We supply schools, university labs and small workshops with teaching robots from a catalogue. Customers want a walking machine that shows coordinated motion and can also handle small objects, so we ask for a design of a six-legged ant robot with gripping mandibles.

1. Each foot must be placed freely, so that the stance can change at a constant body height. The head turns, nods and tilts, and the tail moves sideways and up and down.
2. We expect to sell 200 a year, as a middle-priced product. Tooling must pay at that volume.
3. Standing with head and tail level, it fits a shelf bay 600 mm long, 500 mm wide and 200 mm high, feet and antenna included.
4. Mass is 2.7 kg with batteries, for carrying between classrooms.
5. It works indoors, in the dry, on level floors. It must stand for as long as the charge lasts, and walk, also on polished floors where feet slip.
6. The jaws pick up 0.2 kg, hold it for 20 seconds and set it down. The robot must sense its grip.
7. One charge gives 15 minutes of walking. The drives run at 6 V, to suit the chargers that our customers own.
8. One switch on top cuts power to every drive, even if the software has hung.
9. The head sends live pictures by radio. The robot obeys a gamepad or its own onboard program.
10. A teacher can replace a worn drive with hand tools and a spare from a hobby supplier. The electronics can be uncovered without tools.

**Design reasoning**

**1. What the feet must carry**

The parts add up to an estimated 3.1 kg, or 31 N with wiring. I size for that and not for the 2.7 kg asked.

In the wide standing pose the feet are 80 to 107 mm outside the lift axes. On a slippery floor friction gives no help, so with equal shares the worst lift joint holds 31 / 6 x 0.107 = 0.55 N m for as long as the robot stands. The worst knee has a lever of 44 mm and holds 0.23 N m.

**2. Three axes a leg, and a narrower track for walking**

Two axes a leg would save six drives, but would fix the foot's distance at each body height. I need two distances: up to 160 mm from the hip for standing, and about 90 mm for walking. Each leg therefore has swing, lift and knee, with a 78 mm thigh and 108 mm from knee to foot centre.

A tripod gait in the wide stance puts half the weight on one middle foot: 15.5 x 0.088 = 1.36 N m, which is too much for a small drive. Instead, the feet tuck in and the legs step in pairs, so four always carry. Their levers are then 33 to 45 mm, and a lift holds about 7.8 x 0.045 = 0.35 N m.

**3. One servo size, two strengths**

Hobby servos contain motor, gears, bearings and position sensor, and a teacher can buy them. The standard grade stalls at 0.94 N m. I take a third, 0.31 N m, as its lasting rating, which covers the standing knees but not the lifts.

The six lifts get a 2 N m servo with the same case and horn, rated 0.66 N m on the same assumption. The other 19 stay standard, since stronger ones would add cost and 5 g each. All brackets and plates accept either grade.

**4. Keeping leg loads out of the servo bearings**

A foot 160 mm from its hip brings 5.2 x 0.16 = 0.83 N m across the swing axis. A horn alone would leave all of that to the servo's own bearings. I put a 3 x 8 x 4 mm flanged bearing opposite the horn, in a second plate 50 mm away, and the couple becomes 17 N at each plate.

24 of the 25 axes have this bearing. Head roll does not: the second bearing would need a frame in front of the servo, between the jaws. That servo carries the head on its own bearings. An object in the jaws, 129 mm ahead of its horn, adds 2 x 0.129 = 0.26 N m across them; whether they bear this with the head's own weight must be settled with the servo's supplier before release.

At hips, neck and tail the bearing's inner ring is clamped to a standoff in the bracket. Knee and jaw servos sit in plates with no bracket behind them, so a moulded ABS carrier fits round the servo floor and shuts in a turned nut.

**5. Flat plates and bent channels**

- **Body:** two 5 mm PVC decks, 50 mm apart on posts, hold all eight limbs. PVC is the stiffer sheet. It is routed, because laser cutting it gives off acid gas.
- **Legs, head and tail:** routed ABS, about a quarter lighter than PVC. At lift stall the thigh's horn plate sees 2000 N mm on about 280 mm3, or 7 MPa, where it is 19.5 mm deep with a spacer hole.
- **Shins:** a 5 mm blade between two 3 mm cheeks. Only the blade runs on into the rubber foot.
- **Brackets:** 2 mm 5052 aluminium, bent at 2 mm radius. Moulded brackets would need several tools for 200 robots.

**6. Lifting with the jaws**

The jaws grip 88 mm ahead of their pivots. At its rating a servo pinches with 0.31 / 0.088 = 3.5 N. With an assumed friction of 0.7 on two rubber faces that holds 4.9 N, against a 2 N object. A force sensor on one tip reports the grip.

Head pitch is the hard case. The object is 155 mm ahead of that axis and adds 0.30 N m to an estimated 0.23 N m of head. That is 0.53 N m: over the rating, but 56% of stall. Whether the servo stands this for the 20 seconds asked is open until its heating is measured. If it gets too hot, the 2 N m grade, rated 0.66 N m, must take its place; it fits the same bracket and adds 5 g. The lasting payload is 0.05 kg.

**7. Power that stops whatever the software does**

Five NiMH cells give 6 V and 2.8 Ah. The pack hangs under the belly, with 37 mm between its straps and the floor. The hardest walk takes 25 x 0.4 + 0.5 = 10.5 A, through a 15 A fuse.

The top switch is in series with the gate drive of the transistor that feeds all servos, so opening it cuts them all without software. A separate 9 V battery in the tail feeds the controller. The servo board reads each servo's current, to catch stalls and overloads.

**8. Leads across moving joints**

The knee and lamp leads run along the rear thigh plate. The lift and swing leads join them at the hip, and the bundle enters through the lower deck, tied on both sides of its free loop. Windows in the upper deck give access to the servo board's plugs.

The camera's flat cable is clamped in soft sleeves on deck and head, with 136 mm free between them.

**Making**

- Decks, leg, head and tail plates, jaws: routed sheet, with bearing seats reamed.
- Brackets: laser-cut, bent, drilled in a jig and anodised.
- Posts, spacers and pivot nuts: turned aluminium. Cover posts: turned ABS.
- Pivot carriers: injection moulded; eight a robot, or 1600 a year, share one tool.
- Foot caps: moulded natural rubber.
- Back cover: 2 mm ABS, vacuum-formed over a low tool and trimmed.
- Camera mount, cable saddle, clamps and tail shell: sintered PA12, without tooling.
- Bought: servos, bearings, batteries, camera, computer, receiver, switches and screws.

**Assembly and service**

1. Centre the servos. Build each leg, the head and the tail as units.
2. Fit posts, top switch and antenna to the upper deck. Lay it on its back, and screw each limb to it by its horn.
3. Fit bearings, servo board, fuse and pack to the lower deck. Set it on the posts, then put in the pivot screws.
4. Plug in the leads through the deck windows.
5. Fit controller, computer, converter and receiver, then clamp the camera cable.
6. Set on the cover. Four magnets hold it, and it lifts off by hand.

**Check against the brief**

The model that follows doesn't yet have the extension leads of point 10. They hold up its release, and so do the buyer's answers on points 4 and 10, the supplier's answer on the head roll servo's bearings, and the life of the camera cable.

1. Motions: to be tested, with 25 driven axes. The head shares room with the front legs and cover, and neighbouring legs can meet within their swing range. The firmware must limit both, and is still to be written.
2. Volume and price: not costed. Only the carriers, foot caps and cover need forming tools. Whether these pay at 200 robots a year must be worked out from quotes, together with the price.
3. Size: met, at about 533 x 433 x 180 mm.
4. Mass: missed, at an estimated 3.1 kg, about 15% over. The 25 servos alone weigh 1.4 kg, so no small change gives back 0.4 kg: will the buyer accept 3.1 kg for carrying between classrooms?
5. Standing and walking: to be tested. The worst standing lift has 0.55 N m against an assumed 0.66. While the feet tuck in, for about 2 s, a lift can see 0.83 and a knee 0.34 N m, both over their ratings but well under stall.
6. Jaws: to be tested. Pitch draws about 1.1 A against a limit of 0.8 A rms over a minute, which allows roughly 23 s after holding the head alone.
7. Running time: to be tested. 2.8 Ah / 10.5 A = 16 minutes leaves little margin. If the pack gives less than 10.5 x 0.25 = 2.63 Ah at this current, a larger one is needed. The 6 V supply is met.
8. Stop: met by the circuit. The joints have no brakes, so the robot sinks onto its belly.
9. Pictures and control: to be tested. The flat cable bends to an estimated 5 mm radius with the head raised and rolled, so it is a wear part, and its life at that bend has to be found before release.
10. Repair: partly missed. The lead runs of the front and rear knees (306 and 309 mm) and the right jaw (371 mm) exceed a usual 300 mm servo lead, so those spares need a soldered joint. The left jaw's run of 299 mm leaves no margin, so I plan a joint there too. Instead of the joints, these six leads must get 100 mm plug-in extensions at the servo board, as the longest run lacks 371 - 300 = 71 mm; room for the extra plugs has to be checked, between the decks and, for the right jaw, at the tie under the lower deck, where a 300 mm lead ends. The cover lifts off without tools and bares the upper boards, but the servo board stays between the decks. Baring it too would mean a place above the upper deck and new lead runs: will the buyer accept that this board takes hand tools to uncover?

design.py (build123d, millimetres) builds the pieces and their assembly, and ends with product, the parts list, where each made piece names the folder of its shop programs. Its other words: bodies: what moves as one, the first standing still; joins: how the copies of a body hold; joints: a tree, each at 0 in the pose drawn; order: each copy with the way it comes from, and how far; show: about six seconds of the product at work; yearly: how many are made in a year; spec: the ratings, loads, sizes and flows of such a product; drives: what moves each axis; tools: tool points with their payload; balances: it walks, flies, swims or balances; harnesses: wires and cables with their ends, holds and runs, cut to length. Part 1 of 2:

FILE: design.py
"""Ant hexapod: six legs of three axes, a head of three with two jaws, and a tail of two. It faces -y, so its left is +x."""
from collections import defaultdict
from math import acos, asin, atan2, cos, degrees, dist, hypot, radians, sin, tan
from types import SimpleNamespace

from build123d import *


# ---------------------------------------------------------------- stock and holes
PLATE = 5  # black plastic sheet
SHEET, BEND_R = 2, 2  # aluminium brackets
ROOT = SHEET + BEND_R  # a flange is flat from here on
M2, M2_CLEAR, M25, M25_CLEAR, M3, M3_CLEAR, M6_CLEAR = 2, 2.4, 2.5, 2.9, 3, 3.4, 6.4
M3_CLOSE = 3.2  # under a post, for a broad seat
CLINCH_HOLE, TAPPING_PILOT, TIE_HOLE, TIE_PITCH = 4.2, 1.7, 3.4, 8
LEAD_IN, BURR = 0.3, 0.1
CUTTER_R = 1.6  # inside corners of routed windows

# ---------------------------------------------------------------- standard servo: origin on its axis, under the ears
CASE_L, CASE_W, CASE_UP, CASE_DOWN, CASE_MID = 40.6, 19.8, 10, 26.5, -10
COLLAR_D, COLLAR_H, SPLINE_D = 13, 1.3, 5.9
EARS_L, EAR_T, EAR_HOLE, EAR_PITCH = 54.5, 2.5, 4.4, (48, 10)
EAR_HOLES = [(CASE_MID + i * EAR_PITCH[0] / 2, j * EAR_PITCH[1] / 2) for i in (-1, 1) for j in (-1, 1)]
EYELET_BORE, EYELET_D, EYELET_L, EYELET_FLANGE = 3.1, 4.3, 2, (7, 0.5)  # it centres an M3 screw in an ear hole and spreads its load
WINDOW = (41, 20.4)  # seat for a standard servo case
LEAD_NOTCH = (3, 5)  # in its end, for the grommet with the lead folded flat over it
HORN_D, HORN_T, HORN_TOP, HORN_PCD, HORN_PILOT = 23.6, 2.5, 16, 17, 7
LID_SEAM, FLOOR_SEAM = -3, 6 - CASE_DOWN
CASE_SCREWS = [(CASE_MID + i * 17, j * 6.7) for i in (-1, 1) for j in (-1, 1)]
CASE_RECESS, CASE_THREAD = (3.6, 1.5), 6  # these screws are sunk in the floor, pass through the middle and bite in the lid
GROMMET = (1.5, 4.4, 3)
LEAD_OUT = (CASE_MID + CASE_L / 2 + GROMMET[0], 0, 4 - CASE_DOWN)
# Two grades share this case and horn. Each has its rated and stall torque, the most that the servo board lets it draw for long, and its lead.
STANDARD = SimpleNamespace(output="Servo output", rated=0.31, stall=0.94, amps=0.8, wire="AWG26 flex")
HIGH_TORQUE = SimpleNamespace(output="Lift servo output", rated=0.66, stall=2, amps=1.2, wire="AWG24 flex")  # at the six lifts, which carry the body
MEAN_AMPS = 0.4  # of all 25 at the hardest walk
CAMERA_AMPS, FUSE_AMPS = 0.5, 15

# ---------------------------------------------------------------- pivot opposite each horn
CRADLE = 32  # from the ears to the outside of the pivot flange
STANDOUT = 1  # a clinched standoff or a pivot nut stands out so far, and bears on the inner ring only
PIVOT_NUT, SPIGOT_D = (5.5, 3.4), 4.4  # flats and height of its head
BEARING_D, BEARING_W, FLANGE_D, FLANGE_T = 8, 4, 9.5, 1  # F693ZZ
BEARING_SEAT = 7.95  # press fit for F693ZZ; its flange and the pivot screw keep it in
CARRIER_T, CARRIER_BOSS, CARRIER_WINDOW = 2, 10.5, (-17, 0, 14, 10)
RIM_WALL, RIM_H, RIM_PLAY = 1.3, 2, 0.1  # the carrier's rim fits round the floor of a standard servo case
CARRIER_SCREW_L = 30  # through carrier, floor and middle of the case, and 4.5 into its lid
PIVOT_FACE = CRADLE + STANDOUT + FLANGE_T
SPAN = HORN_TOP + PIVOT_FACE  # between the two plates of a joint
BOSS_R, POST_D, SPACER_THREAD = 12.5, 6, 8

# ---------------------------------------------------------------- body
HIP_X, HIP_PITCH, NECK_Y, TAIL_Y, DECK = 68, 80, -78, 124, 122
SERVO_Z = DECK - PLATE - HORN_TOP
FLOOR = SERVO_Z - PIVOT_FACE  # top of the lower plate
BELLY = FLOOR - PLATE
ARM_ANGLE = 35  # horn holes of the corner hips
NECK_HORN = 45  # and of neck and tail
HIPS = [(side * HIP_X, row * HIP_PITCH, side * row * ARM_ANGLE) for side in (1, -1) for row in (-1, 0, 1)]
BODY_AXES = HIPS + [(0, NECK_Y, NECK_HORN), (0, TAIL_Y, NECK_HORN)]
# Outlines run anticlockwise round circles (x, y, radius); a negative radius is a hollow.
BODY_SIDE = [(28, -84, -14), (HIP_X, -HIP_PITCH, BOSS_R), (66, -36, -21), (HIP_X, 0, BOSS_R), (68, 39, -23), (HIP_X, HIP_PITCH, BOSS_R), (42, 118, -27)]
ANTENNA_AT, ANTENNA_D, ANTENNA_H = (-30, 106), 6.5, 58
ANTENNA_LUG = [(-21, 119, -7), (*ANTENNA_AT, 7), (-49, 104, -10)]
STOP_AT, STOP_TURN = (33, 112), -50  # the stop switch stands on the deck, behind the cover's left rear lobe
STOP_LUG = [(51, 105, -11), (*STOP_AT, 7), (21, 124, -7)]
BODY_POSTS = [(0, -54), (39, -27), (-39, -27), (39, 39), (-39, 39), (0, 102)]
COVER_POSTS = [(side * 44, y) for side in (1, -1) for y in (-68, 80)]
COVER_POST_D, COVER_POST_H = 9, 12
MAGNET, MAGNET_BORE, KEEPER_H = (6, 3), 6.1, 2.4  # each post fits over a screw head on the deck, and its magnet holds on to it
LEG_TIES = {-1: (45, -57, 140), 0: (51, 0, 180), 1: (47, 65, 220)}  # x, y, heading under the lower plate
LEG_PORTS, PORT_D = {-1: (33, -45), 0: (35, 0), 1: (35, 53)}, 14
NECK_TIE, NECK_PORT = (9, -61, 80), (12, -46)
TAIL_TIE, REAR_PORT, REAR_PORT_L = (-10, 100, 270), (0, 86), 32
LOGIC_SWITCH_AT = (-30, 73)
FUSE_AT, FUSE_HOLDER, FUSE_PITCH, FUSE_EAR = (31, 73), (9, 17, 18), 16, 1.5  # its mouth is flush with the belly, beside the pack
FUSE_SCREWS = [(FUSE_AT[0] + side * FUSE_PITCH / 2, FUSE_AT[1]) for side in (1, -1)]
FUSE, FUSE_OUT = (3.6, 10.9, 8.8), 6.5  # ISO 8820-3 mini blade; it stands out so far for the fingers
PACK, PACK_Y = (44, 115, 23.5), 19.5  # five sub-C cells
STRAP_Y, STRAP_W, STRAP_T, STRAP_SLOT = (-18, 45), 10, 1.2, (4, 13.2)
LOWER_WINDOWS = [(0, 31, 32, 78), (0, -26, 32, 18), (-13, -47, 14, 14), (34, 19, 16, 12), (-34, 19, 16, 12)]  # x, y, width, length
UPPER_WINDOWS = [(0, -36.5, 56, 19), (0, 17, 22, 10), (0, 59, 42, 62), (0, 66, 64, 44), (29, 0, 26, 44), (-29, 0, 26, 44), (0, -9, 20, 22)]  # over the servo board's plugs

# ---------------------------------------------------------------- boards
BOARD, BOARD_T, BOARD_R, BOARD_HOLES, BOARD_LIFT = (58, 76), 1.6, 3, (50, 68), 5
STUD_L, STUD_SOCKET = 6, 4  # male and female thread of their standoffs
CONTROL_Y = 64
COMPUTER, COMPUTER_HOLES, COMPUTER_Y = (30, 65), (23, 58), -22
SADDLE, SADDLE_Y = (31, 6, 6.5), -63  # the camera's flat cable is clamped on it
CLAMP, CLAMP_SCREWS = (23, 5, 2), [(9, 0), (-9, 0)]
SLEEVE, SLEEVE_WALL = (12.8, 1.2), 0.5  # pressed flat round the cable
RECEIVER, RECEIVER_AT = (14, 32, 8), (36, -46.5)
CONVERTER, CONVERTER_AT = (14, 18, 2), (-36, -42)  # its board and foam tape

# ---------------------------------------------------------------- back cover
COVER_T, LOBE_X, LOBE_R, HUMP_HALF = 2, 66, 15, 39
COVER_SIDE = [(34, -93, -11), (LOBE_X, -HIP_PITCH, LOBE_R), (66, -36, -19), (LOBE_X, 0, LOBE_R), (67, 39, -20), (LOBE_X, HIP_PITCH, LOBE_R), (48, 117, -25)]
COVER_NOSE, COVER_TONGUE = (0, -75, 22), (0, TAIL_Y, 16)  # the nose clears the raised head
HUMP = [(-110, 9), (-60, 15), (-10, 17), (40, 16), (90, 10), (145, 2)]  # y, height of the crown

# ---------------------------------------------------------------- legs
BRACKET_BACK, BRACKET_L, BRACKET_REACH, TAB_W = 15, 57, 24, 8  # servo bracket
BOLTS_Z = -19  # its bolt circle, along the servo's axis
BRACKET_WINDOW = (17.5, 0, 13, 15)  # x, y, length, width
PIVOT_R = 7
EARS_AHEAD = 7.5  # the ears of lift and knee servos lie ahead of the leg's plane
LIFT_OUT, LIFT_Z, LIFT_TILT = 52, 60, -45  # lift axis from the swing axis and the floor; lean of its servo
FRAME_HALF, TIE_TAB, TIE_SLOT = 14, (26, 14), (4, 8)  # rim round a servo window; tab and slot for the leg's cable tie
ARM_ROOT = 6  # of the pivot arm
LIFT_AXIS = (LIFT_Z - SERVO_Z - BOLTS_Z, LIFT_OUT - BRACKET_BACK)  # on the flanges of the lift bracket
LIFT_BOLTS = CASE_MID + CRADLE / 2 - EARS_AHEAD  # across its web
THIGH_L = 78
THIGH = [(0, 0, BOSS_R), (17, -60, -49), (THIGH_L / 2, -14, 1.5), (THIGH_L - 17, -60, -49), (THIGH_L, 0, BOSS_R), (THIGH_L / 2, 127, -120)]
THIGH_SPACERS = [(34, 1.5), (25, -5)]
THIGH_TIES = [(15, 3), (42, 2.5)]
LAMP_REACH, LAMP_TILT, LAMP_D, CLIP_WALL, CLIP_T, CLIP_W, CLIP_PLAY = 10, 25, 5, 1.7, 3, 9, 0.1
CHEEK_T = 3
SHIN_T = PLATE + 2 * CHEEK_T  # a blade between two cheeks
FOOT_AT, FOOT_R, FOOT_L, TONGUE_W, TONGUE_IN = (107, 14), 6, 19, 7, 14
FOOT_GRIP, BARB = 0.6, 0.6  # the cap is stretched over a barbed tongue
ANKLE = FOOT_AT[0] + FOOT_R - FOOT_L
# Corners (along, outward, radius), from the knee.
SHIN_INNER = [(-19, -FRAME_HALF, 7), (38, -FRAME_HALF, 4), (44, 1, 18)]
SHIN_OUTER = [(58, 15.5, 120), (33, 21, 2), (2, 13, 60)]
SHIN_SPIKE = [(-32, 24, 0.6), (-20, 9, 16)]
SHIN_SCREW = (62, 10)
SPLAY, MID_RISE, MID_FOLD = 20, 30, 99  # corner legs, thigh and knee with the servos centred
SWING_TRAVEL, LEG_TRAVEL = 45, 60  # to either side
WALK_REACH, WALK_LEAD = 38, 4  # it walks with its feet tucked in to this distance from the lift axes, and so many degrees ahead, under its weight
STROKE, STEP_LIFT = 28, 20  # a foot's way along the floor; degrees by which its thigh lifts it
# Pose: name, side, row, swing toward the rear, rise of the thigh.
LEGS = [("left front", 1, -1, -23, 39), ("left middle", 1, 0, -2, 40), ("left rear", 1, 1, 25, 35),
        ("right front", -1, -1, -16, 41.5), ("right middle", -1, 0, 4, 40), ("right rear", -1, 1, 17, 40.5)]

# ---------------------------------------------------------------- the servo board's headers: signal pin (x, y), and the way the row runs from it
HEADER_PITCH, LEG_HEADERS = 4, (19, 16)
HEADERS = [*[(f"{name} {use}", side * LEG_HEADERS[0], row * LEG_HEADERS[1] + (k - 1.5) * HEADER_PITCH, 180 - side * 90)
             for name, side, row, *_ in LEGS for k, use in enumerate(("swing", "lift", "knee", "lamp"))],
           *[(name, (k - 3) * HEADER_PITCH, -30, 0) for k, name in enumerate(("spare", "right jaw", "left jaw", "head roll", "head pitch", "head yaw"))],
           *[(name, -9.5 - k * HEADER_PITCH, 30.5, 180) for k, name in enumerate(("tail pitch", "tail yaw"))]]
CHANNELS = {name: SimpleNamespace(number=k, ref=f"J{10 + k}", net=f"CH{k}", rail=f"VS{k}" if servo else None, ground=f"RET{k}" if servo else "GND", x=x, y=y, turn=turn)
            for k, (name, x, y, turn) in enumerate(HEADERS)
            for servo in [not name.endswith(("lamp", "spare"))]}  # each servo lies between a resettable fuse and a shunt of its own

# ---------------------------------------------------------------- neck, head and jaws
YOKE_REACH, YOKE_HALF = 26, 12
YOKE_SEAT = 7.99  # press fit for F693ZZ in aluminium
HEAD_ROLL, TAIL_YAW = 3, 5
# The head's origin lies on the roll axis, under the ears of the roll servo.
HEAD_UNDER, JAW_X, JAW_Y, JAW_T, JAW_HORN = 41, 43, -25, 10, 20
JAW_SHUT, JAW_TRAVEL = -7, 45  # shut, the pads on the tips meet
JAW_DROP = 6  # a jaw's pivot nut is so much longer
HEAD_SPAN = SPAN + JAW_DROP
HEAD_CHANNEL = HEAD_SPAN + PLATE + SHEET  # the bracket reaches from under the upper head plate to under the lower one
HEAD_SIDE = [(0, -84, -56), (JAW_X + 1, JAW_Y + 3, 17), (38, -15, 24), (22, -18, 37)]
HEAD_POSTS, MOUNT_SCREWS = [(32, 9), (-32, 9)], [(35, 0), (-35, 0)]
HEAD_SCREWS, HEAD_FLANGE = [(8, -10.5), (-8, -10.5)], 15.5
CHIN_SIDE = [(10, -11, 5), (24, -20, -7), (JAW_X, JAW_Y, 9), (*HEAD_POSTS[0], 5), (13, -2, -4)]
# Corners (forward, outward, radius), from the jaw's pivot.
JAW = [(-19, -13, 6), (2, -15, 20), (22, -27, 8), (39, -14, 12), (56, -31, 1), (60, -31, 1), (63, -26, 3), (74, -26, 3), (78, -31, 1), (98, -31, 0.6),
       (98, -28, 1), (48, 17, 84), (-6, 17, 20), (-19, 11, 6)]
JAW_HOLES = [(70, -15), (43, 0)]
SENSOR, SENSOR_AT = (14, 1.2, 8), (88, -31)
LINING_T, LINING_W = 1, 8  # rubber along both notches of each jaw, and on the tip that faces the sensor
LINING = [(*[(a + b) / 2 for a, b in zip(JAW[2][:2], JAW[3][:2])], 0), *JAW[3:9], (SENSOR_AT[0] - SENSOR[0] / 2 - 0.5, SENSOR_AT[1], 0)]
MOUNT_FOOT, MOUNT_T, MOUNT_Y, MOUNT_H = (78, 18), 3, 4.5, 30
TOWER_X, TOWER, MOUNT_WALL = 21.5, (13, 10), 1.5
CAMERA, CAMERA_T, CAMERA_Z = (56, 24), 1, 17
CAMERA_SOCKET = 2  # the flat cable leaves so far above the camera's middle
BRIDGE = Pos(0, 8, CAMERA_Z + CAMERA_SOCKET + 1) * Rot(20, 0, 0)  # a saddle between the towers sends it up into its arch
CAMERA_SCREWS = [(side * x, 9) for side in (1, -1) for x in (18.5, 24.5)]

# ---------------------------------------------------------------- tail: rearward and up from its pitch axis
TAIL_PLATE = [(0, 0, BOSS_R), (14, -26, -14), (58, -11, 26), (98, -14, 6), (52, -20, 37), (18, 45, -34)]
TAIL_SPACERS = [(40, 10), (64, 10), (94, -13)]
TAIL_WINDOWS = [(22, -2, 15), (52, 4, 15), (49, -27, 11), (67, -26, 12), (71, -2, 13), (41, -11, 16), (81, -16, 13)]  # x, y, diameter
SHELL_R, SHELL_T, SHELL_APEX, RIB_T = 90, 2, (51, 29), 2.5
RIB_PLAY, RIB_HOLE = 0.3, POST_D + 0.3  # the printed ribs are bedded on the posts in epoxy
SHELL_SIDE = [(42, 0, 24), (17, -34, 3), (34, -39, 30), (70, -38, 10), (102, 0, 22)]
BLOCK, BLOCK_AT, HOLDER_L, HOLDER_T, HOLDER_LIFT, HOLDER_PITCH = (51.7, 26.5, 17.5), (58, -12), 18, 0.5, 2.3, 12  # 9 V block with its clip


# ================================================================ sketches and features that the pieces share
def polar(r, angle, about=(0, 0)):
    return about[0] + r * cos(radians(angle)), about[1] + r * sin(radians(angle))


def four(pitch, y=0):
    return [(i * pitch[0] / 2, y + j * pitch[1] / 2) for i in (-1, 1) for j in (-1, 1)]


def other_side(circles):
    return [(-x, y, r) for x, y, r in reversed(circles) if x]


def wrapped(circles):
    """The face inside arcs of these circles and their common tangents."""
    runs = []
    for a, b in zip(circles, circles[1:] + circles[:1]):
        heading = atan2(b[1] - a[1], b[0] - a[0]) - asin((b[2] - a[2]) / dist(a[:2], b[:2]))
        runs.append((*[Vector(polar(c[2], degrees(heading) - 90, c)) for c in (a, b)], heading))
    edges = []
    for (start, end, heading), following in zip(runs, runs[1:] + runs[:1]):
        edges += [Edge.make_line(start, end), Edge.make_tangent_arc(end, (cos(heading), sin(heading), 0), following[0])]
    return Face(Wire(edges))


def rounded(corners):
    """A polygon whose corners (x, y, radius) are rounded."""
    turns = []
    for before, corner, after in zip(corners[-1:] + corners[:-1], corners, corners[1:] + corners[:1]):
        tip, r = Vector(corner[:2]), corner[2]
        a, b = (Vector(before[:2]) - tip).normalized(), (Vector(after[:2]) - tip).normalized()
        half = radians(a.get_angle(b)) / 2
        turns.append([tip + a * r / tan(half), tip + (a + b).normalized() * (r / sin(half) - r), tip + b * r / tan(half)] if r else [tip])
    edges = []
    for turn, following in zip(turns, turns[1:] + turns[:1]):
        edges += [Edge.make_three_point_arc(*turn)] if len(turn) > 1 else []
        edges.append(Edge.make_line(turn[-1], following[0]))
    face = Face(Wire(edges))
    return face if face.normal_at().Z > 0 else -face


def holes(points, d):
    with Locations(*[p[:2] for p in points]):
        Circle(d / 2, mode=Mode.SUBTRACT)


def bolt_circle(centre=(0, 0), angle=45):
    return [polar(HORN_PCD / 2, angle + 90 * k, centre) for k in range(4)]


def horn_holes(centre=(0, 0), angle=45):
    """Pilot and four screw holes of a round servo horn."""
    holes([centre], HORN_PILOT)
    holes(bolt_circle(centre, angle), M2_CLEAR)


def tie_holes(x, y, heading):
    holes([polar(TIE_PITCH / 2, heading + turn, (x, y)) for turn in (90, -90)], TIE_HOLE)


def servo_seat(centre, angle, ear_hole=M3):
    """Window, lead notch and ear holes of a standard servo; the holes are tapped, unless bolts go through."""
    with Locations(Location(centre, angle)):
        with Locations((CASE_MID, 0)):
            RectangleRounded(*WINDOW, CUTTER_R, mode=Mode.SUBTRACT)
        with Locations((CASE_MID + WINDOW[0] / 2, 0)):
            RectangleRounded(2 * LEAD_NOTCH[0], LEAD_NOTCH[1], CUTTER_R, mode=Mode.SUBTRACT)
        with Locations(*EAR_HOLES):
            Circle(ear_hole / 2, mode=Mode.SUBTRACT)


def windows(rectangles, r=5):
    for x, y, width, length in rectangles:
        with Locations((x, y)):
            RectangleRounded(width, length, r, mode=Mode.SUBTRACT)


def flange(sketch, y):
    """Bends a flange up from a web that lies on z = 0; y is its outside, and the sketch (x, z) stands on z = ROOT."""
    side = 1 if y > 0 else -1
    extrude(Plane.XZ.offset(-y) * sketch, SHEET, dir=(0, -side, 0))
    for root in sketch.edges().filter_by(Axis.X).group_by(Axis.Y)[0]:
        section = Plane((root.center().X, y - side * SHEET / 2, ROOT)) * Face.make_rect(root.length, SHEET)
        revolve(section, Axis((0, y - side * ROOT, ROOT), (-side, 0, 0)), 90)


def lead_in(piece, d, *heights):
    """Chamfers the mouths of the seats of diameter d on the faces at these heights."""
    mouths = piece.edges().filter_by(GeomType.CIRCLE).filter_by(lambda edge: abs(2 * edge.radius - d) < 0.001 and round(edge.arc_center.Z, 2) in heights)
    chamfer(mouths, LEAD_IN)


def disc(d, z0, z1, mode=Mode.ADD, at=(0, 0)):
    with Locations((*at, (z0 + z1) / 2)):
        Cylinder(d / 2, abs(z1 - z0), mode=mode)


def block(size, at, mode=Mode.ADD):
    """A box that stands on at."""
    with Locations(at):
        Box(*size, align=(Align.CENTER, Align.CENTER, Align.MIN), mode=mode)


# ================================================================ body
def make_upper_body_plate():
    with BuildPart() as plate:
        with BuildSketch():
            add(wrapped([(0, NECK_Y, BOSS_R), *BODY_SIDE[:-1], *STOP_LUG, (0, TAIL_Y, BOSS_R), *ANTENNA_LUG, *other_side(BODY_SIDE[:-1])]))
            for x, y, angle in BODY_AXES:
                horn_holes((x, y), angle)
            holes(BODY_POSTS, M3_CLOSE)
            holes(COVER_POSTS, M3)
            holes([ANTENNA_AT, STOP_AT], M6_CLEAR)
            holes(four(BOARD_HOLES, CONTROL_Y), M25)
            holes(four(COMPUTER_HOLES, COMPUTER_Y), M25)
            windows(UPPER_WINDOWS, 4)
        extrude(amount=PLATE)
        lead_in(plate, HORN_PILOT, 0)
    return plate.part


def make_lower_body_plate():
    with BuildPart() as plate:
        with BuildSketch():
            add(wrapped([(0, NECK_Y, BOSS_R), *BODY_SIDE, (0, TAIL_Y, BOSS_R), *other_side(BODY_SIDE)]))
            holes(BODY_AXES, BEARING_SEAT)
            holes(BODY_POSTS, M3_CLOSE)
            holes([LOGIC_SWITCH_AT], M6_CLEAR)
            holes(four(BOARD_HOLES), M25)
            holes(FUSE_SCREWS, M2)
            for side in (1, -1):
                holes([(side * x, y) for x, y in LEG_PORTS.values()], PORT_D)
                for x, y, heading in LEG_TIES.values():
                    tie_holes(side * x, y, side * heading)
                windows([(side * (PACK[0] + STRAP_SLOT[0]) / 2, y, *STRAP_SLOT) for y in STRAP_Y], CUTTER_R)
            windows([(*FUSE_AT, FUSE_HOLDER[0] + 0.4, FUSE_HOLDER[1] + 0.4)], 2)
            tie_holes(*NECK_TIE)
            tie_holes(*TAIL_TIE)
            holes([NECK_PORT], PORT_D)
            windows([(*REAR_PORT, REAR_PORT_L, PORT_D), *LOWER_WINDOWS])
        extrude(amount=PLATE)
        lead_in(plate, BEARING_SEAT, PLATE)
    return plate.part


def standoff(d, length):
    """Round bar, tapped M3 at both ends."""
    with BuildPart() as post:
        disc(d, 0, length)
        chamfer(post.edges().filter_by(GeomType.CIRCLE), BURR)
        for end, inward in ((0, 1), (length, -1)):
            disc(M3, end, end + inward * SPACER_THREAD, Mode.SUBTRACT)
            disc(M3 - 0.5, end, end + inward * (SPACER_THREAD + 1.5), Mode.SUBTRACT)
    return post.part


def make_body_post():
    return standoff(POST_D, SPAN)


def make_spacer():
    return standoff(POST_D, SPAN)


def make_head_post():
    return standoff(POST_D, HEAD_SPAN)


def cover_outline():
    return wrapped([COVER_NOSE, *COVER_SIDE, COVER_TONGUE, *other_side(COVER_SIDE)])


def crown(y, height, z, half=LOBE_X + LOBE_R + 5):
    """One line across the back cover: flat wings that blend into the hump."""
    edges = []
    for side in (-1, 1):
        edges += [Edge.make_line((side * half, y, z), (side * HUMP_HALF, y, z)),
                  Edge.make_bezier(*[(side * HUMP_HALF * x, y, z + height * h) for x, h in ((1, 0), (0.65, 0), (0.55, 1), (0, 1))])]
    return Wire(edges)


def band(upper, lower):
    ends = zip(upper.vertices().sort_by(Axis.X)[::len(upper.edges())], lower.vertices().sort_by(Axis.X)[::len(lower.edges())])
    return Face(Wire([*upper.edges(), *lower.edges(), *[Edge.make_line(a, b) for a, b in ends]]))


def make_back_cover():
    with BuildPart() as cover:
        loft([band(crown(y, height, COVER_T), crown(y, height, 0)) for y, height in HUMP])
        extrude(cover_outline(), 30, both=True, mode=Mode.INTERSECT)
    return cover.part


def make_cover_post():
    with BuildPart() as post:
        disc(COVER_POST_D, 0, COVER_POST_H)
        disc(MAGNET_BORE, 0, KEEPER_H + MAGNET[1], Mode.SUBTRACT)
    return post.part


def make_cable_saddle():
    """Its top lies on z = 0."""
    with BuildPart() as saddle:
        with BuildSketch():
            RectangleRounded(*SADDLE[:2], 1)
            holes(CLAMP_SCREWS, TAPPING_PILOT)
        extrude(amount=-SADDLE[2])
    return saddle.part


def make_cable_clamp():
    with BuildPart() as clamp:
        with BuildSketch():
            RectangleRounded(*CLAMP[:2], 1)
            holes(CLAMP_SCREWS, M2_CLEAR)
        extrude(amount=CLAMP[2])
    return clamp.part


def bare_board():
    with BuildPart() as board:
        with BuildSketch():
            RectangleRounded(*BOARD, BOARD_R)
            holes(four(BOARD_HOLES), 3.2)
        extrude(amount=BOARD_T)
    return board.part


def make_servo_board():
    return bare_board()


def make_controller_board():
    return bare_board()


# ================================================================ brackets: channels whose web lies on z = 0
def make_servo_bracket():
    """Two tabs take the servo's ears; the floor has a pivot hole for either way round."""
    half, inner = BRACKET_L / 2, BRACKET_L / 2 - TAB_W
    x, y, length, width = BRACKET_WINDOW
    floor_half, floor_top = PIVOT_R - CASE_MID, BRACKET_BACK + PIVOT_R
    with BuildPart() as bracket:
        with BuildSketch():
            Rectangle(BRACKET_L, CRADLE - 2 * ROOT)
            horn_holes((0, CRADLE / 2 + BOLTS_Z))
            windows([(side * x, y, length, width) for side in (1, -1)], 3)
        extrude(amount=SHEET)
        with BuildSketch(mode=Mode.PRIVATE) as tabs:
            for side in (1, -1):
                add(rounded([(side * inner, ROOT, 0), (side * half, ROOT, 0), (side * half, BRACKET_REACH, 3), (side * inner, BRACKET_REACH, 1)]))
            holes([(u - CASE_MID, BRACKET_BACK + v) for u, v in EAR_HOLES], M3)
        flange(tabs.sketch, CRADLE / 2)
        with BuildSketch(mode=Mode.PRIVATE) as floor:
            add(rounded([(-floor_half, ROOT, 0), (floor_half, ROOT, 0), (floor_half, floor_top, PIVOT_R), (-floor_half, floor_top, PIVOT_R)]))
            holes([(side * CASE_MID, BRACKET_BACK) for side in (1, -1)], CLINCH_HOLE)
        flange(floor.sketch, -CRADLE / 2)
    return bracket.part


def make_left_lift_bracket():
    """Bolted to the back of the hip's servo bracket, it holds the lift servo aslant."""
    half, slant = CRADLE / 2 - ROOT, 90 - LIFT_TILT
    tip = polar(CASE_MID + BRACKET_L / 2, slant, LIFT_AXIS)
    upper, lower = polar(FRAME_HALF, slant - 90, tip), polar(FRAME_HALF, slant + 90, tip)
    rim_at = lambda x, corner: corner[1] + (x - corner[0]) * tan(radians(slant))
    with BuildPart() as bracket:
        with BuildSketch():
            Rectangle(2 * half, 2 * half)
            with Locations((-TIE_TAB[0] / 2, LIFT_BOLTS)):
                RectangleRounded(*TIE_TAB, 2)
            horn_holes((0, LIFT_BOLTS))
            windows([(5 - TIE_TAB[0], LIFT_BOLTS, *TIE_SLOT)], 1)
        extrude(amount=SHEET)
        with BuildSketch(mode=Mode.PRIVATE) as frame:
            add(rounded([(-half, ROOT, 0), (half, ROOT, 0), (half, rim_at(half, upper), 4), (*upper, 6), (*lower, 6), (-half, rim_at(-half, lower), 2)]))
            servo_seat(LIFT_AXIS, slant)
        flange(frame.sketch, CRADLE / 2)
        with BuildSketch(mode=Mode.PRIVATE) as arm:
            nose = [polar(PIVOT_R * 1.42, 120 + turn, LIFT_AXIS) for turn in (-45, 45)]
            add(rounded([(-half, ROOT, 0), (ARM_ROOT, ROOT, 0), (ARM_ROOT, 13, 6), (*nose[0], PIVOT_R - 0.5), (*nose[1], PIVOT_R - 0.5), (-half, 9, 4)]))
            holes([LIFT_AXIS], CLINCH_HOLE)
        flange(arm.sketch, -CRADLE / 2)
    return bracket.part


def make_right_lift_bracket():
    return mirror(make_left_lift_bracket(), Plane.YZ)


def make_neck_yoke():
    """It spans the pitch servo from horn to pivot, and carries the roll servo's horn."""
    width, top = SPAN + 2 * SHEET, YOKE_REACH + YOKE_HALF
    cheek = rounded([(-YOKE_HALF, ROOT, 0), (YOKE_HALF, ROOT, 0), (YOKE_HALF, top, YOKE_HALF - 0.5), (-YOKE_HALF, top, YOKE_HALF - 0.5)])
    with BuildPart() as yoke:
        with BuildSketch():
            Rectangle(2 * YOKE_HALF, width - 2 * ROOT)
            horn_holes()
        extrude(amount=SHEET)
        with BuildSketch(mode=Mode.PRIVATE) as driven:
            add(cheek)
            horn_holes((0, YOKE_REACH))
            with Locations((0, top)):  # open to the end, so that it slides over the horn's pilot
                Rectangle(HORN_PILOT, 2 * YOKE_HALF, mode=Mode.SUBTRACT)
        flange(driven.sketch, width / 2)
        with BuildSketch(mode=Mode.PRIVATE) as idle:
            add(cheek)
            holes([(0, YOKE_REACH)], YOKE_SEAT)
        flange(idle.sketch, -width / 2)
    return yoke.part


def make_head_bracket():
    with BuildPart() as bracket:
        with BuildSketch():
            Rectangle(2 * FRAME_HALF, HEAD_CHANNEL - 2 * ROOT)
            servo_seat((0, HEAD_CHANNEL / 2 - HEAD_UNDER), -90)
        extrude(amount=SHEET)
        for side, d in ((1, CLINCH_HOLE), (-1, M3_CLEAR)):
            with BuildSketch(mode=Mode.PRIVATE) as foot:
                add(rounded([(-FRAME_HALF, ROOT, 0), (FRAME_HALF, ROOT, 0), (FRAME_HALF, HEAD_FLANGE, 2), (-FRAME_HALF, HEAD_FLANGE, 2)]))
                holes([(x, -y) for x, y in HEAD_SCREWS], d)
            flange(foot.sketch, side * HEAD_CHANNEL / 2)
    return bracket.part


# ================================================================ legs
def make_pivot_carrier():
    """Moulded cap over the floor of a knee or jaw servo. It shuts the pivot nut in, and its rim takes the pivot's side load."""
    with BuildSketch() as seat:
        with Locations((CASE_MID, 0)):
            RectangleRounded(CASE_L + 2 * RIM_PLAY, CASE_W + 2 * RIM_PLAY, 1.5)
    with BuildPart() as carrier:
        with BuildSketch(Plane.XY.offset(CARRIER_T)):
            add(seat.sketch)
            offset(amount=RIM_WALL)
        extrude(amount=-CARRIER_T - RIM_H, taper=1)
        extrude(seat.sketch, -RIM_H, mode=Mode.SUBTRACT)
        chamfer(carrier.faces().sort_by(Axis.Z)[0].inner_wires()[0].edges(), LEAD_IN)
        with BuildSketch():
            with Locations(*CASE_SCREWS):
                Circle(M2_CLEAR / 2)
            with Locations(CARRIER_WINDOW[:2]):
                RectangleRounded(*CARRIER_WINDOW[2:], 3)
        extrude(amount=CARRIER_T, mode=Mode.SUBTRACT)
        with BuildSketch():
            Circle(CARRIER_BOSS / 2)
        extrude(amount=CRADLE - CASE_DOWN, taper=2)
        with BuildSketch():
            RegularPolygon(PIVOT_NUT[0] / 2 + 0.1, 6, major_radius=False)  # pocket for the pivot nut
        extrude(amount=CRADLE - CASE_DOWN - CARRIER_T, taper=1, mode=Mode.SUBTRACT)
        Hole((SPIGOT_D + 0.1) / 2)
    return carrier.part


def pivot_nut(spigot):
    """Hexagon bar, tapped through; its shoulder lies on z = 0."""
    with BuildPart() as body:
        with BuildSketch():
            RegularPolygon(PIVOT_NUT[0] / 2, 6, major_radius=False)
        extrude(amount=-PIVOT_NUT[1])
        disc(SPIGOT_D, 0, spigot)
        chamfer(body.edges().sort_by(Axis.Z)[-1], BURR)
        Hole(M3 / 2)
    return body.part


def make_knee_pivot_nut():
    return pivot_nut(CARRIER_T + STANDOUT)


def make_jaw_pivot_nut():
    return pivot_nut(CARRIER_T + STANDOUT + JAW_DROP)


def make_thigh_horn_plate():
    with BuildPart() as plate:
        with BuildSketch():
            add(wrapped(THIGH))
            for x in (0, THIGH_L):
                horn_holes((x, 0), 0)
            holes(THIGH_SPACERS, M3_CLOSE)
        extrude(amount=PLATE)
        lead_in(plate, HORN_PILOT, 0, PLATE)
    return plate.part


def make_thigh_bearing_plate():
    with BuildPart() as plate:
        with BuildSketch():
            add(wrapped(THIGH))
            holes([(0, 0), (THIGH_L, 0)], BEARING_SEAT)
            holes(THIGH_SPACERS, M3_CLOSE)
            holes(THIGH_TIES, TIE_HOLE)
        extrude(amount=PLATE)
        lead_in(plate, BEARING_SEAT, 0, PLATE)
    return plate.part


def make_shin_blade():
    inner, outer, end = FOOT_AT[1] - TONGUE_W / 2, FOOT_AT[1] + TONGUE_W / 2, ANKLE + TONGUE_IN
    barb = lambda edge, side: [(end - 7, edge, 2), (end - 6, edge + side * BARB, 0.5), (end, edge - side * BARB, 1)]
    with BuildPart() as blade:
        with BuildSketch():
            add(rounded([*SHIN_INNER, (ANKLE - 5, inner - 3, 3), (ANKLE - 2, inner, 3), *barb(inner, -1), *barb(outer, 1)[::-1], (ANKLE - 2, outer, 0), *SHIN_OUTER, *SHIN_SPIKE]))
            servo_seat((0, 0), 180, M3_CLEAR)
            holes([SHIN_SCREW], M3_CLEAR)
        extrude(amount=PLATE)
    return blade.part


def make_shin_cheek():
    inner, outer = FOOT_AT[1] - TONGUE_W / 2, FOOT_AT[1] + TONGUE_W / 2
    with BuildPart() as cheek:
        with BuildSketch():
            add(rounded([*SHIN_INNER, (ANKLE - 2, inner - 2.5, 3), (ANKLE - 2, outer, 3), *SHIN_OUTER, (SHIN_INNER[0][0], 20, 2)]))
            servo_seat((0, 0), 180, M3_CLEAR)
            holes([SHIN_SCREW], M3_CLEAR)
        extrude(amount=CHEEK_T)
    return cheek.part


def make_foot_cap():
    """Its mouth lies on z = 0."""
    with BuildPart() as cap:
        with BuildSketch(Plane.XZ):
            with BuildLine():
                Polyline((0, FOOT_L), (0, 0), (FOOT_R, 0), (FOOT_R, FOOT_L - FOOT_R))
                CenterArc((0, FOOT_L - FOOT_R), FOOT_R, 0, 90)
            make_face()
        revolve()
        block((TONGUE_W - FOOT_GRIP, PLATE - FOOT_GRIP, TONGUE_IN), (0, 0, 0), Mode.SUBTRACT)
    return cap.part


def make_lamp_clip():
    with BuildPart() as clip:
        with BuildSketch():
            add(wrapped([(0, 0, POST_D / 2 + CLIP_WALL), (LAMP_REACH, 0, LAMP_D / 2 + CLIP_WALL)]))
            holes([(0, 0)], POST_D + CLIP_PLAY)
            holes([(LAMP_REACH, 0)], LAMP_D + CLIP_PLAY)
        extrude(amount=CLIP_T)
    return clip.part


# ================================================================ head and tail
def make_upper_head_plate():
    with BuildPart() as plate:
        with BuildSketch():
            add(wrapped(HEAD_SIDE + other_side(HEAD_SIDE)))
            for side in (1, -1):
                horn_holes((side * JAW_X, JAW_Y), side * JAW_HORN)
            holes(HEAD_POSTS, M3_CLOSE)
            holes(HEAD_SCREWS, M3_CLEAR)
            holes(MOUNT_SCREWS, M25)
        extrude(amount=PLATE)
        lead_in(plate, HORN_PILOT, 0)
    return plate.part


def make_lower_head_plate():
    with BuildPart() as plate:
        with BuildSketch():
            add(wrapped(CHIN_SIDE + other_side(CHIN_SIDE)))
            holes([(side * JAW_X, JAW_Y) for side in (1, -1)], BEARING_SEAT)
            holes(HEAD_POSTS, M3_CLOSE)
            holes(HEAD_SCREWS, M3_CLEAR)
        extrude(amount=PLATE)
        lead_in(plate, BEARING_SEAT, PLATE)
    return plate.part


def make_jaw():
    """One plate serves both sides, turned over."""
    with BuildPart() as jaw:
        with BuildSketch():
            add(rounded(JAW))
            servo_seat((0, 0), 180)
            holes(JAW_HOLES, 4.5)
        extrude(amount=JAW_T)
    return jaw.part


def make_jaw_lining():
    """It lies along the jaw's inner edge."""
    with BuildPart() as lining:
        with BuildSketch():
            with BuildLine():
                FilletPolyline(*[corner[:2] for corner in LINING], radius=[corner[2] for corner in LINING[1:-1]])
                offset(amount=LINING_T, side=Side.RIGHT)
            make_face()
        extrude(amount=LINING_W, dir=(0, 0, 1))
    return lining.part


def make_tip_pad():
    with BuildPart() as pad:
        block((SENSOR[0], LINING_W, LINING_T), (0, 0, 0))
    return pad.part


def make_camera_mount():
    """Two towers and a wall on a foot; the camera lies against their front, y = 0."""
    with BuildPart() as mount:
        with BuildSketch():
            with Locations((0, MOUNT_Y)):
                RectangleRounded(*MOUNT_FOOT, 4)
            add(wrapped(HEAD_SIDE + other_side(HEAD_SIDE)), mode=Mode.INTERSECT)
            holes(HEAD_POSTS, M3_CLEAR)
            holes(MOUNT_SCREWS, M25_CLEAR)
        extrude(amount=MOUNT_T)
        with BuildSketch():
            with Locations(*[(side * TOWER_X, TOWER[1] / 2) for side in (1, -1)]):
                RectangleRounded(*TOWER, 1)
        extrude(amount=MOUNT_H)
        fillet(mount.edges().group_by(Axis.Z)[-1], 0.8)
        block((2 * TOWER_X, MOUNT_WALL, CAMERA_Z), (0, TOWER[1] - MOUNT_WALL, 0))
        with Locations(BRIDGE):
            add(make_cable_saddle())
            with Locations(*CLAMP_SCREWS):
                Hole(TAPPING_PILOT / 2, SADDLE[2] + 3)
        for side in (1, -1):  # the towers are hollow behind the camera
            block((TOWER[0] - 2 * MOUNT_WALL, 2 * (TOWER[1] - MOUNT_WALL), MOUNT_H - 11), (side * TOWER_X, 0, MOUNT_T), Mode.SUBTRACT)
        with BuildSketch(Plane.XZ):
            with Locations(*[(x, CAMERA_Z + z) for x, z in CAMERA_SCREWS]):
                Circle(TAPPING_PILOT / 2)
        extrude(amount=-TOWER[1], mode=Mode.SUBTRACT)
    return mount.part


def tail_side():
    add(wrapped(TAIL_PLATE))
    holes(TAIL_SPACERS, M3_CLOSE)
    for x, y, d in TAIL_WINDOWS:
        holes([(x, y)], d)


def make_tail_horn_plate():
    with BuildPart() as plate:
        with BuildSketch():
            tail_side()
            horn_holes(angle=0)
            holes([polar(HOLDER_PITCH / 2, turn, BLOCK_AT) for turn in (90, -90)], M2)
        extrude(amount=PLATE)
        lead_in(plate, HORN_PILOT, 0)
    return plate.part


def make_tail_bearing_plate():
    with BuildPart() as plate:
        with BuildSketch():
            tail_side()
            holes([(0, 0)], BEARING_SEAT)
        extrude(amount=PLATE)
        lead_in(plate, BEARING_SEAT, PLATE)
    return plate.part


def make_tail_shell():
    """A domed shield, x rearward from the pitch axis; two posts run through the ribs under it."""
    centre = Location((SHELL_APEX[0], 0, SHELL_APEX[1] - SHELL_R), (0, 90, 0))
    (x0, z), (x1, _) = TAIL_SPACERS[:2]
    with BuildPart() as shell:
        with BuildSketch():
            add(rounded(SHELL_SIDE + [(x, -y, r) for x, y, r in reversed(SHELL_SIDE) if y]))
        extrude(amount=SHELL_APEX[1] + 1)
        with Locations(centre):
            Sphere(SHELL_R - SHELL_T, mode=Mode.SUBTRACT)
        for side in (1, -1):
            with BuildSketch(Plane.XZ.offset(side * (SPAN / 2 - RIB_PLAY))):  # ribs
                with Locations(((x0 + x1) / 2, z + 10)):
                    RectangleRounded(x1 - x0 + 10, 30, 4)
                holes(TAIL_SPACERS[:2], RIB_HOLE)
            extrude(amount=-side * RIB_T)
        with Locations(centre):
            Sphere(SHELL_R, mode=Mode.INTERSECT)
    return shell.part


# ================================================================ bought units
def make_pivot_servo_case():
    """At knees and jaws the servo's own case screws come out, and longer ones hold case and pivot carrier together."""
    with BuildPart() as case:
        with BuildSketch(Plane.XY.offset(-CASE_DOWN)):
            with Locations((CASE_MID, 0)):
                RectangleRounded(CASE_L, CASE_W, 1.5)
        extrude(amount=CASE_DOWN + CASE_UP)
        chamfer(case.edges().group_by(Axis.Z)[-1], 0.8)
        for z in (LID_SEAM, FLOOR_SEAM):  # seams between lid, middle and floor
            with BuildSketch(Plane.XY.offset(z)):
                with Locations((CASE_MID, 0)):
                    Rectangle(CASE_L + 1, CASE_W + 1)
                    RectangleRounded(CASE_L - 0.5, CASE_W - 0.5, 1.25, mode=Mode.SUBTRACT)
            extrude(amount=0.3, mode=Mode.SUBTRACT)
        with BuildSketch():
            with Locations((CASE_MID, 0)):
                RectangleRounded(EARS_L, CASE_W - 1, 1.5)
            holes(EAR_HOLES, EAR_HOLE)
        extrude(amount=EAR_T)
        block((EAR_PITCH[0], 1.2, 2), (CASE_MID, 0, EAR_T))  # ribs on the ears
        block((11, 15, 0.3), (-22.5, 0, CASE_UP - 0.3), Mode.SUBTRACT)  # field for the label
        block(GROMMET, (LEAD_OUT[0] - GROMMET[0] / 2, 0, LEAD_OUT[2] - GROMMET[2] / 2))
        for at in CASE_SCREWS:
            disc(CASE_RECESS[0], -CASE_DOWN, CASE_RECESS[1] - CASE_DOWN, Mode.SUBTRACT, at)
            disc(M2_CLEAR, -CASE_DOWN, LID_SEAM, Mode.SUBTRACT, at)
            disc(M2, LID_SEAM, LID_SEAM + CASE_THREAD, Mode.SUBTRACT, at)
        disc(COLLAR_D, CASE_UP, CASE_UP + COLLAR_H)
        disc(10, CASE_UP, CASE_UP + COLLAR_H, at=(-8, 0))
        disc(SPLINE_D + 0.1, CASE_UP - 6, CASE_UP + COLLAR_H, Mode.SUBTRACT)
    return case.part


def make_servo_case():
    """As sold, with its own four case screws."""
    with BuildPart() as case:
        add(make_pivot_servo_case())
        for at in CASE_SCREWS:
            disc(M2_CLEAR, CASE_RECESS[1] - CASE_DOWN, LID_SEAM + CASE_THREAD, at=at)
        with Locations(*[Location((*at, CASE_RECESS[1] - CASE_DOWN), (180, 0, 0)) for at in CASE_SCREWS]):
            add(case_screw_head())
    return case.part


def case_screw_head():
    d, height = CASE_RECESS[0] - 0.4, CASE_RECESS[1] - 0.2
    with BuildPart() as head:
        disc(d, 0, height)
        chamfer(head.edges().sort_by(Axis.Z)[-1], 0.4)
        cross_recess(2, height, 0.8)
    return head.part


def make_ear_eyelet():
    """Its flange lies on z = 0."""
    with BuildPart() as eyelet:
        disc(EYELET_FLANGE[0], 0, EYELET_FLANGE[1])
        disc(EYELET_D, -EYELET_L, 0)
        chamfer(eyelet.edges().sort_by(Axis.Z)[0], LEAD_IN)
        Hole(EYELET_BORE / 2)
    return eyelet.part


def make_servo_output():
    """Output shaft, round horn and centre screw."""
    with BuildPart() as output:
        disc(SPLINE_D, CASE_UP - 5.9, HORN_TOP)
        disc(9, CASE_UP + COLLAR_H + 0.4, HORN_TOP)
        with BuildSketch(Plane.XY.offset(HORN_TOP)):
            Circle(HORN_D / 2)
            holes(bolt_circle(angle=0), M2)
        extrude(amount=-HORN_T)
        disc(HORN_PILOT - 0.2, HORN_TOP, HORN_TOP + 1.4)
        chamfer(output.edges().sort_by(Axis.Z)[-1], 0.5)
        cross_recess(3.4, HORN_TOP + 1.4, 1)
    return output.part


def make_bearing_inner_ring():
    return ring(M3, 4.4, BEARING_W)

def make_bearing_outer_ring():
    with BuildPart() as outer:
        disc(BEARING_D, 0, BEARING_W)
        disc(FLANGE_D, 0, FLANGE_T)
        Hole(4.5 / 2)
        for z in (0, BEARING_W - 0.3):  # the shields lie below the faces
            disc(6.8, z, z + 0.3, Mode.SUBTRACT)
    return outer.part


def ring(bore, d, length):
    with BuildPart() as sleeve:
        disc(d, 0, length)
        Hole(bore / 2)
    return sleeve.part


def cross_recess(size, top, depth):
    for arms in ((size, size / 5), (size / 5, size)):
        block((*arms, depth), (0, 0, top - depth), Mode.SUBTRACT)


def pan_screw(d, length):
    head_d, head_h = {2: (4, 1.6), 2.2: (4.2, 1.8), 2.5: (5, 2.1), 3: (5.6, 2.4)}[d]
    with BuildPart() as screw:
        disc(head_d, 0, head_h)
        chamfer(screw.edges().sort_by(Axis.Z)[-1], head_h / 2)
        disc(d, -length, 0)
        cross_recess(head_d / 2, head_h, head_h / 2)
    return screw.part


def button_screw(length):
    with BuildPart() as screw:
        disc(5.7, 0, 1.65)
        chamfer(screw.edges().sort_by(Axis.Z)[-1], 1.2)
        disc(M3, -length, 0)
        with BuildSketch(Plane.XY.offset(1.65)):
            RegularPolygon(1, 6, major_radius=False)
        extrude(amount=-1.1, mode=Mode.SUBTRACT)
    return screw.part


def nut(d, flats, height, collar=0):
    with BuildPart() as body:
        with BuildSketch():
            RegularPolygon(flats / 2, 6, major_radius=False)
        extrude(amount=height)
        if collar:
            disc(flats - 0.5, height, height + collar)
        Hole(d / 2)
    return body.part


def make_clinch_nut():
    with BuildPart() as body:
        disc(6.3, 0, 1.5)
        disc(CLINCH_HOLE, -0.9, 0)
        Hole(M3 / 2)
    return body.part


def make_board_standoff():
    with BuildPart() as body:
        with BuildSketch():
            RegularPolygon(2.5, 6, major_radius=False)
        extrude(amount=BOARD_LIFT)
        disc(M25, -STUD_L, 0)
        disc(M25, BOARD_LIFT - STUD_SOCKET, BOARD_LIFT, Mode.SUBTRACT)
    return body.part


def make_cable_sleeve():
    with BuildPart() as sleeve:
        with BuildSketch(Plane.XZ):
            SlotOverall(*SLEEVE)
            offset(amount=-SLEEVE_WALL, mode=Mode.SUBTRACT)
        extrude(amount=SADDLE[1] / 2, both=True)
    return sleeve.part


def make_magnet():
    with BuildPart() as magnet:
        disc(MAGNET[0], 0, MAGNET[1])
        chamfer(magnet.edges().filter_by(GeomType.CIRCLE), 0.15)
    return magnet.part


def make_lamp():
    with BuildPart() as lamp:
        disc(LAMP_D, 0, 8.6)
        fillet(lamp.edges().sort_by(Axis.Z)[-1], 2.4)
        disc(5.8, 0, 1)
        for x in (-1.25, 1.25):
            block((0.5, 0.5, 4), (x, 0, -4))
    return lamp.part


def make_battery_pack():
    with BuildPart() as pack:
        block(PACK, (0, 0, -PACK[2]))
        fillet(pack.edges().filter_by(Axis.X), 9)
        block((10.2, 8, 5.2), (8, PACK[1] / 2 - 2, -14.5))  # XT30 socket
    return pack.part


def make_battery_strap():
    with BuildPart() as strap:
        with BuildSketch(Plane.XZ):
            with Locations((0, (PLATE - PACK[2]) / 2)):
                RectangleRounded(PACK[0] + 2 * STRAP_T, PACK[2] + PLATE + 2 * STRAP_T, STRAP_T)
                Rectangle(PACK[0], PACK[2] + PLATE, mode=Mode.SUBTRACT)
        extrude(amount=STRAP_W / 2, both=True)
    return strap.part


def make_logic_battery():
    with BuildPart() as battery:
        block(BLOCK, (0, 0, 0))
        fillet(battery.edges().filter_by(Axis.X), 2)
    return battery.part


def make_battery_holder():
    with BuildPart() as holder:
        block((HOLDER_L, BLOCK[1] + 2 * HOLDER_T, BLOCK[2]), (0, 0, 0))
        block((HOLDER_L, BLOCK[1] - 0.08, BLOCK[2]), (0, 0, HOLDER_T), Mode.SUBTRACT)
        with GridLocations(0, HOLDER_PITCH, 1, 2):
            Hole(M2_CLEAR / 2)
    return holder.part


def make_toggle_switch():
    """Its shoulder lies on z = 0, and the lever points to +z."""
    with BuildPart() as switch:
        block((8, 13, 10), (0, 0, -10))
        disc(6, 0, 8.5)
        disc(3, 8.5, 19)
        for y in (-2.4, 2.4):
            block((2, 0.8, 4), (0, y, -14))
    return switch.part


def make_fuse():
    with BuildPart() as fuse:
        block(FUSE, (0, 0, -FUSE_OUT))
        for side in (1, -1):
            block((0.8, 2.8, 7.5), (0, side * (FUSE[1] - 2.8) / 2, FUSE[2] - FUSE_OUT))
    return fuse.part


def make_fuse_holder():
    with BuildPart() as holder:
        block(FUSE_HOLDER, (0, 0, 0))
        fillet(holder.edges().filter_by(Axis.Z), 2)
        block((FUSE_PITCH + 5, 7, FUSE_EAR), (0, 0, PLATE))
        block((FUSE[0] + 0.3, FUSE[1] + 0.3, FUSE[2]), (0, 0, -FUSE_OUT), Mode.SUBTRACT)
        block((0.76, FUSE[1] + 0.3, 8), (0, 0, FUSE[2] - FUSE_OUT), Mode.SUBTRACT)  # spring clips, which the blades open
        with GridLocations(FUSE_PITCH, 0, 2, 1):
            Hole(M2_CLEAR / 2)
    return holder.part


def make_camera_computer():
    with BuildPart() as computer:
        with BuildSketch():
            RectangleRounded(*COMPUTER, 3)
            holes(four(COMPUTER_HOLES), 2.75)
        extrude(amount=BOARD_T)
        block((12, 12, 1.2), (0, -4, BOARD_T))  # processor
        block((16, 4, 1.4), (0, 2 - COMPUTER[1] / 2, BOARD_T))  # camera socket
        block((10, 4.5, 6), (0, 20, BOARD_T))  # supply and serial socket
        disc(2, BOARD_T, BOARD_T + 1.2, at=(-9, 8))  # U.FL
    return computer.part


def make_receiver():
    with BuildPart() as receiver:
        block(RECEIVER, (0, 0, 0))
        fillet(receiver.edges().filter_by(Axis.Z), 2)
    return receiver.part


def make_converter():
    with BuildPart() as converter:
        block(CONVERTER, (0, 0, 0))
        block((4, 4, 2), (0, -5, CONVERTER[2]))  # coil
        block((3, 3, 1), (0, 0, CONVERTER[2]))  # switching chip
    return converter.part


def make_camera():
    """The board lies on z = 0 and looks along +z."""
    with BuildPart() as camera:
        with BuildSketch():
            RectangleRounded(*CAMERA, 1.5)
            holes(CAMERA_SCREWS, M2_CLEAR)
            windows([(side * 13.5, y, 2, 14) for side in (1, -1) for y in (-10, 10)], 0.5)
        extrude(amount=CAMERA_T)
        block((8.5, 8.5, 3.5), (0, -3, CAMERA_T))
        disc(7, CAMERA_T, CAMERA_T + 5.5, at=(0, -3))
        disc(3, CAMERA_T + 5, CAMERA_T + 5.5, Mode.SUBTRACT, (0, -3))
        block((8, 4, 1.5), (0, 5.5, CAMERA_T))
        for side in (1, -1):  # infrared lamps
            block((11, 10, 4), (side * TOWER_X, -4, CAMERA_T))
            disc(8, CAMERA_T + 3.5, CAMERA_T + 4, Mode.SUBTRACT, (side * TOWER_X, -4))
        block((17, 5, 2.4), (0, CAMERA_SOCKET, -2.4))  # cable socket, open to the rear
    return camera.part


def make_antenna():
    with BuildPart() as antenna:
        disc(ANTENNA_D, 0, ANTENNA_H)
        fillet(antenna.edges().sort_by(Axis.Z)[-1], 2)
        disc(9, 0, 12)
        disc(6, -PLATE - 3, 0)
    return antenna.part


def make_grip_sensor():
    with BuildPart() as sensor:
        Box(*SENSOR)
    return sensor.part


# ================================================================ places, joints and order of assembly
PLACES, BODIES = defaultdict(list), defaultdict(list, body=[])
JOINS, JOINTS, DRIVES, HARNESSES = [], [], [], []
FLIP = Rot(180, 0, 0)
UP, DOWN = (0, 0, 1), (0, 0, -1)


def frame(origin, x, z):
    return Plane(origin, x_dir=x, z_dir=z).location


def spot(place, *point):
    return [round(v, 3) for v in (place * Pos(*(point or (0, 0, 0)))).position]


def way(place, *direction):
    return [round(v, 6) for v in ((place * Pos(*direction)).position - place.position).normalized()]


def shift(place, *move):
    return [round(v, 3) for v in (place * Pos(*move)).position - place.position]


def either_way(middle, travel):
    return round(middle) - travel, round(middle) + travel


def copy(piece, body, place):
    PLACES[piece].append(place)
    BODIES[body].append(f"{piece}-{len(PLACES[piece])}")
    return BODIES[body][-1]


def copies(piece, body, place, points, z=0, turn=Location()):
    return [copy(piece, body, place * Pos(x, y, z) * turn) for x, y in points]


def put(names, place=Location(), direction=UP, travel=45):
    return {"put": [names] if isinstance(names, str) else names, "from": way(place, *direction), "travel": travel}


def screws(piece, body, place, points, z=0, direction=UP):
    """Screws or nuts that bear on the height z of place, from above or below: the step that puts them."""
    return put(copies(piece, body, place, points, z, Location() if direction == UP else FLIP), place, direction, 18)


def group(name, first, *steps):
    return {"group": name, "steps": [{"put": [first]}, *steps]}


def servo_joint(name, at, parent, child, carrier, limits, horn, ear_screw="Ear screw M3x6", case="Servo case", horn_on=PLATE, grade=STANDARD):
    """A servo with its eyelets and screws. The case rides on the body named as carrier; horn is the way to one of the horn's holes."""
    driven = child if carrier == parent else parent
    horn_at = frame(at.position, horn, way(at, *UP))
    servo = SimpleNamespace(name=name, at=at, carrier=carrier, driven=driven, grade=grade, case=copy(case, carrier, at), output=copy(grade.output, driven, horn_at))
    eyelets = copies("Ear eyelet", carrier, at, EAR_HOLES, EAR_T)
    under_horn = {"put": eyelets[2:], "path": [shift(at, 0, 0, 2 * EYELET_L), shift(at, EYELET_D, 0, 0), shift(at, 0, 0, HORN_TOP)]}
    servo.bolted_in = [put([servo.case, servo.output], at), put(eyelets[:2], at, UP, 18), under_horn, screws(ear_screw, carrier, at, EAR_HOLES, EAR_T + EYELET_FLANGE[1])]
    servo.horn_screws = screws("Horn screw M2x8" if horn_on == PLATE else "Pan screw M2x5", driven, horn_at, bolt_circle(angle=0), HORN_TOP + horn_on)
    axis, low, high = limits
    JOINTS.append({"name": name, "type": "hinge", "on": parent, "moves": child, "at": spot(at), "axis": axis, "range": [low, high]})
    DRIVES.append({"joint": name, "by": [servo.case, servo.output], "rated": grade.rated, "peak": grade.stall, "speed": 300, "brake": False})
    return servo


def pivot(servo, sheet, plate, drop=0, flange_outside=False):
    """The bearing opposite the horn: pressed into plate, and screwed to a standoff that is clinched in sheet, or to a carrier's pivot nut."""
    at, inner_face = servo.at, -CRADLE - drop - STANDOUT
    seat = at * Pos(0, 0, inner_face - BEARING_W) if flange_outside else at * Pos(0, 0, inner_face) * FLIP
    rings = [copy("Bearing outer ring", servo.driven, seat), copy("Bearing inner ring", servo.carrier, seat)]
    JOINS.append([rings[0], plate, "press"])
    if sheet:
        clinch = copy("Pivot standoff", servo.carrier, at * Pos(0, 0, SHEET - CRADLE) * FLIP)
        JOINS.append([clinch, sheet, "press"])  # self-clinching
        servo.clinch = put(clinch, at, UP, 8)
    servo.bearing = put(rings, at, DOWN if flange_outside else UP, 10)
    servo.pivot_screw = screws("Button screw M3x8" if sheet else "Button screw M3x10", servo.carrier, at, [(0, 0)], inner_face - BEARING_W, DOWN)


def servo_bracket(servo, side):
    """The bracket round a servo, with its back on that side of the case. The servo slides in from the open side, its lead under a tab."""
    place = servo.at * frame((CASE_MID, side * BRACKET_BACK, -CRADLE / 2), (side, 0, 0), (0, -side, 0))
    servo.bolted_in[0] = put([servo.case, servo.output], place)
    return copy("Servo bracket", servo.carrier, place), place


def bolted(body, bracket_at):
    """Four screws and nuts through the backs of two brackets."""
    circle = bolt_circle((0, CRADLE / 2 + BOLTS_Z))
    return [screws("Pan screw M2x6", body, bracket_at, circle, SHEET), screws("Nut M2", body, bracket_at, circle, -SHEET, DOWN)]


def carried(servo, plate, drop=0):
    """A servo screwed into a shin or a jaw, with the pivot carrier on its floor."""
    at, body = servo.at, servo.carrier
    carrier = copy("Pivot carrier", body, at * Pos(0, 0, -CASE_DOWN) * FLIP)
    captive = copy("Jaw pivot nut" if drop else "Knee pivot nut", body, at * Pos(0, 0, CARRIER_T - CRADLE) * FLIP)
    pivot(servo, None, plate, drop)
    return [*servo.bolted_in,
            group(f"{servo.name} carrier", carrier, put(captive, at, UP, 18)), put(f"@{servo.name} carrier", at, DOWN),
            screws("Case screw M2x30", body, at, CASE_SCREWS, -CASE_DOWN - CARRIER_T, DOWN) | {"travel": CARRIER_SCREW_L + 5}]  # they take 0.04 N m, which is 12 MPa under a head


LOWER_PLATE = copy("Lower body plate", "body", Pos(0, 0, BELLY))
UPPER_PLATE = copy("Upper body plate", "body", Pos(0, 0, DECK - PLATE))
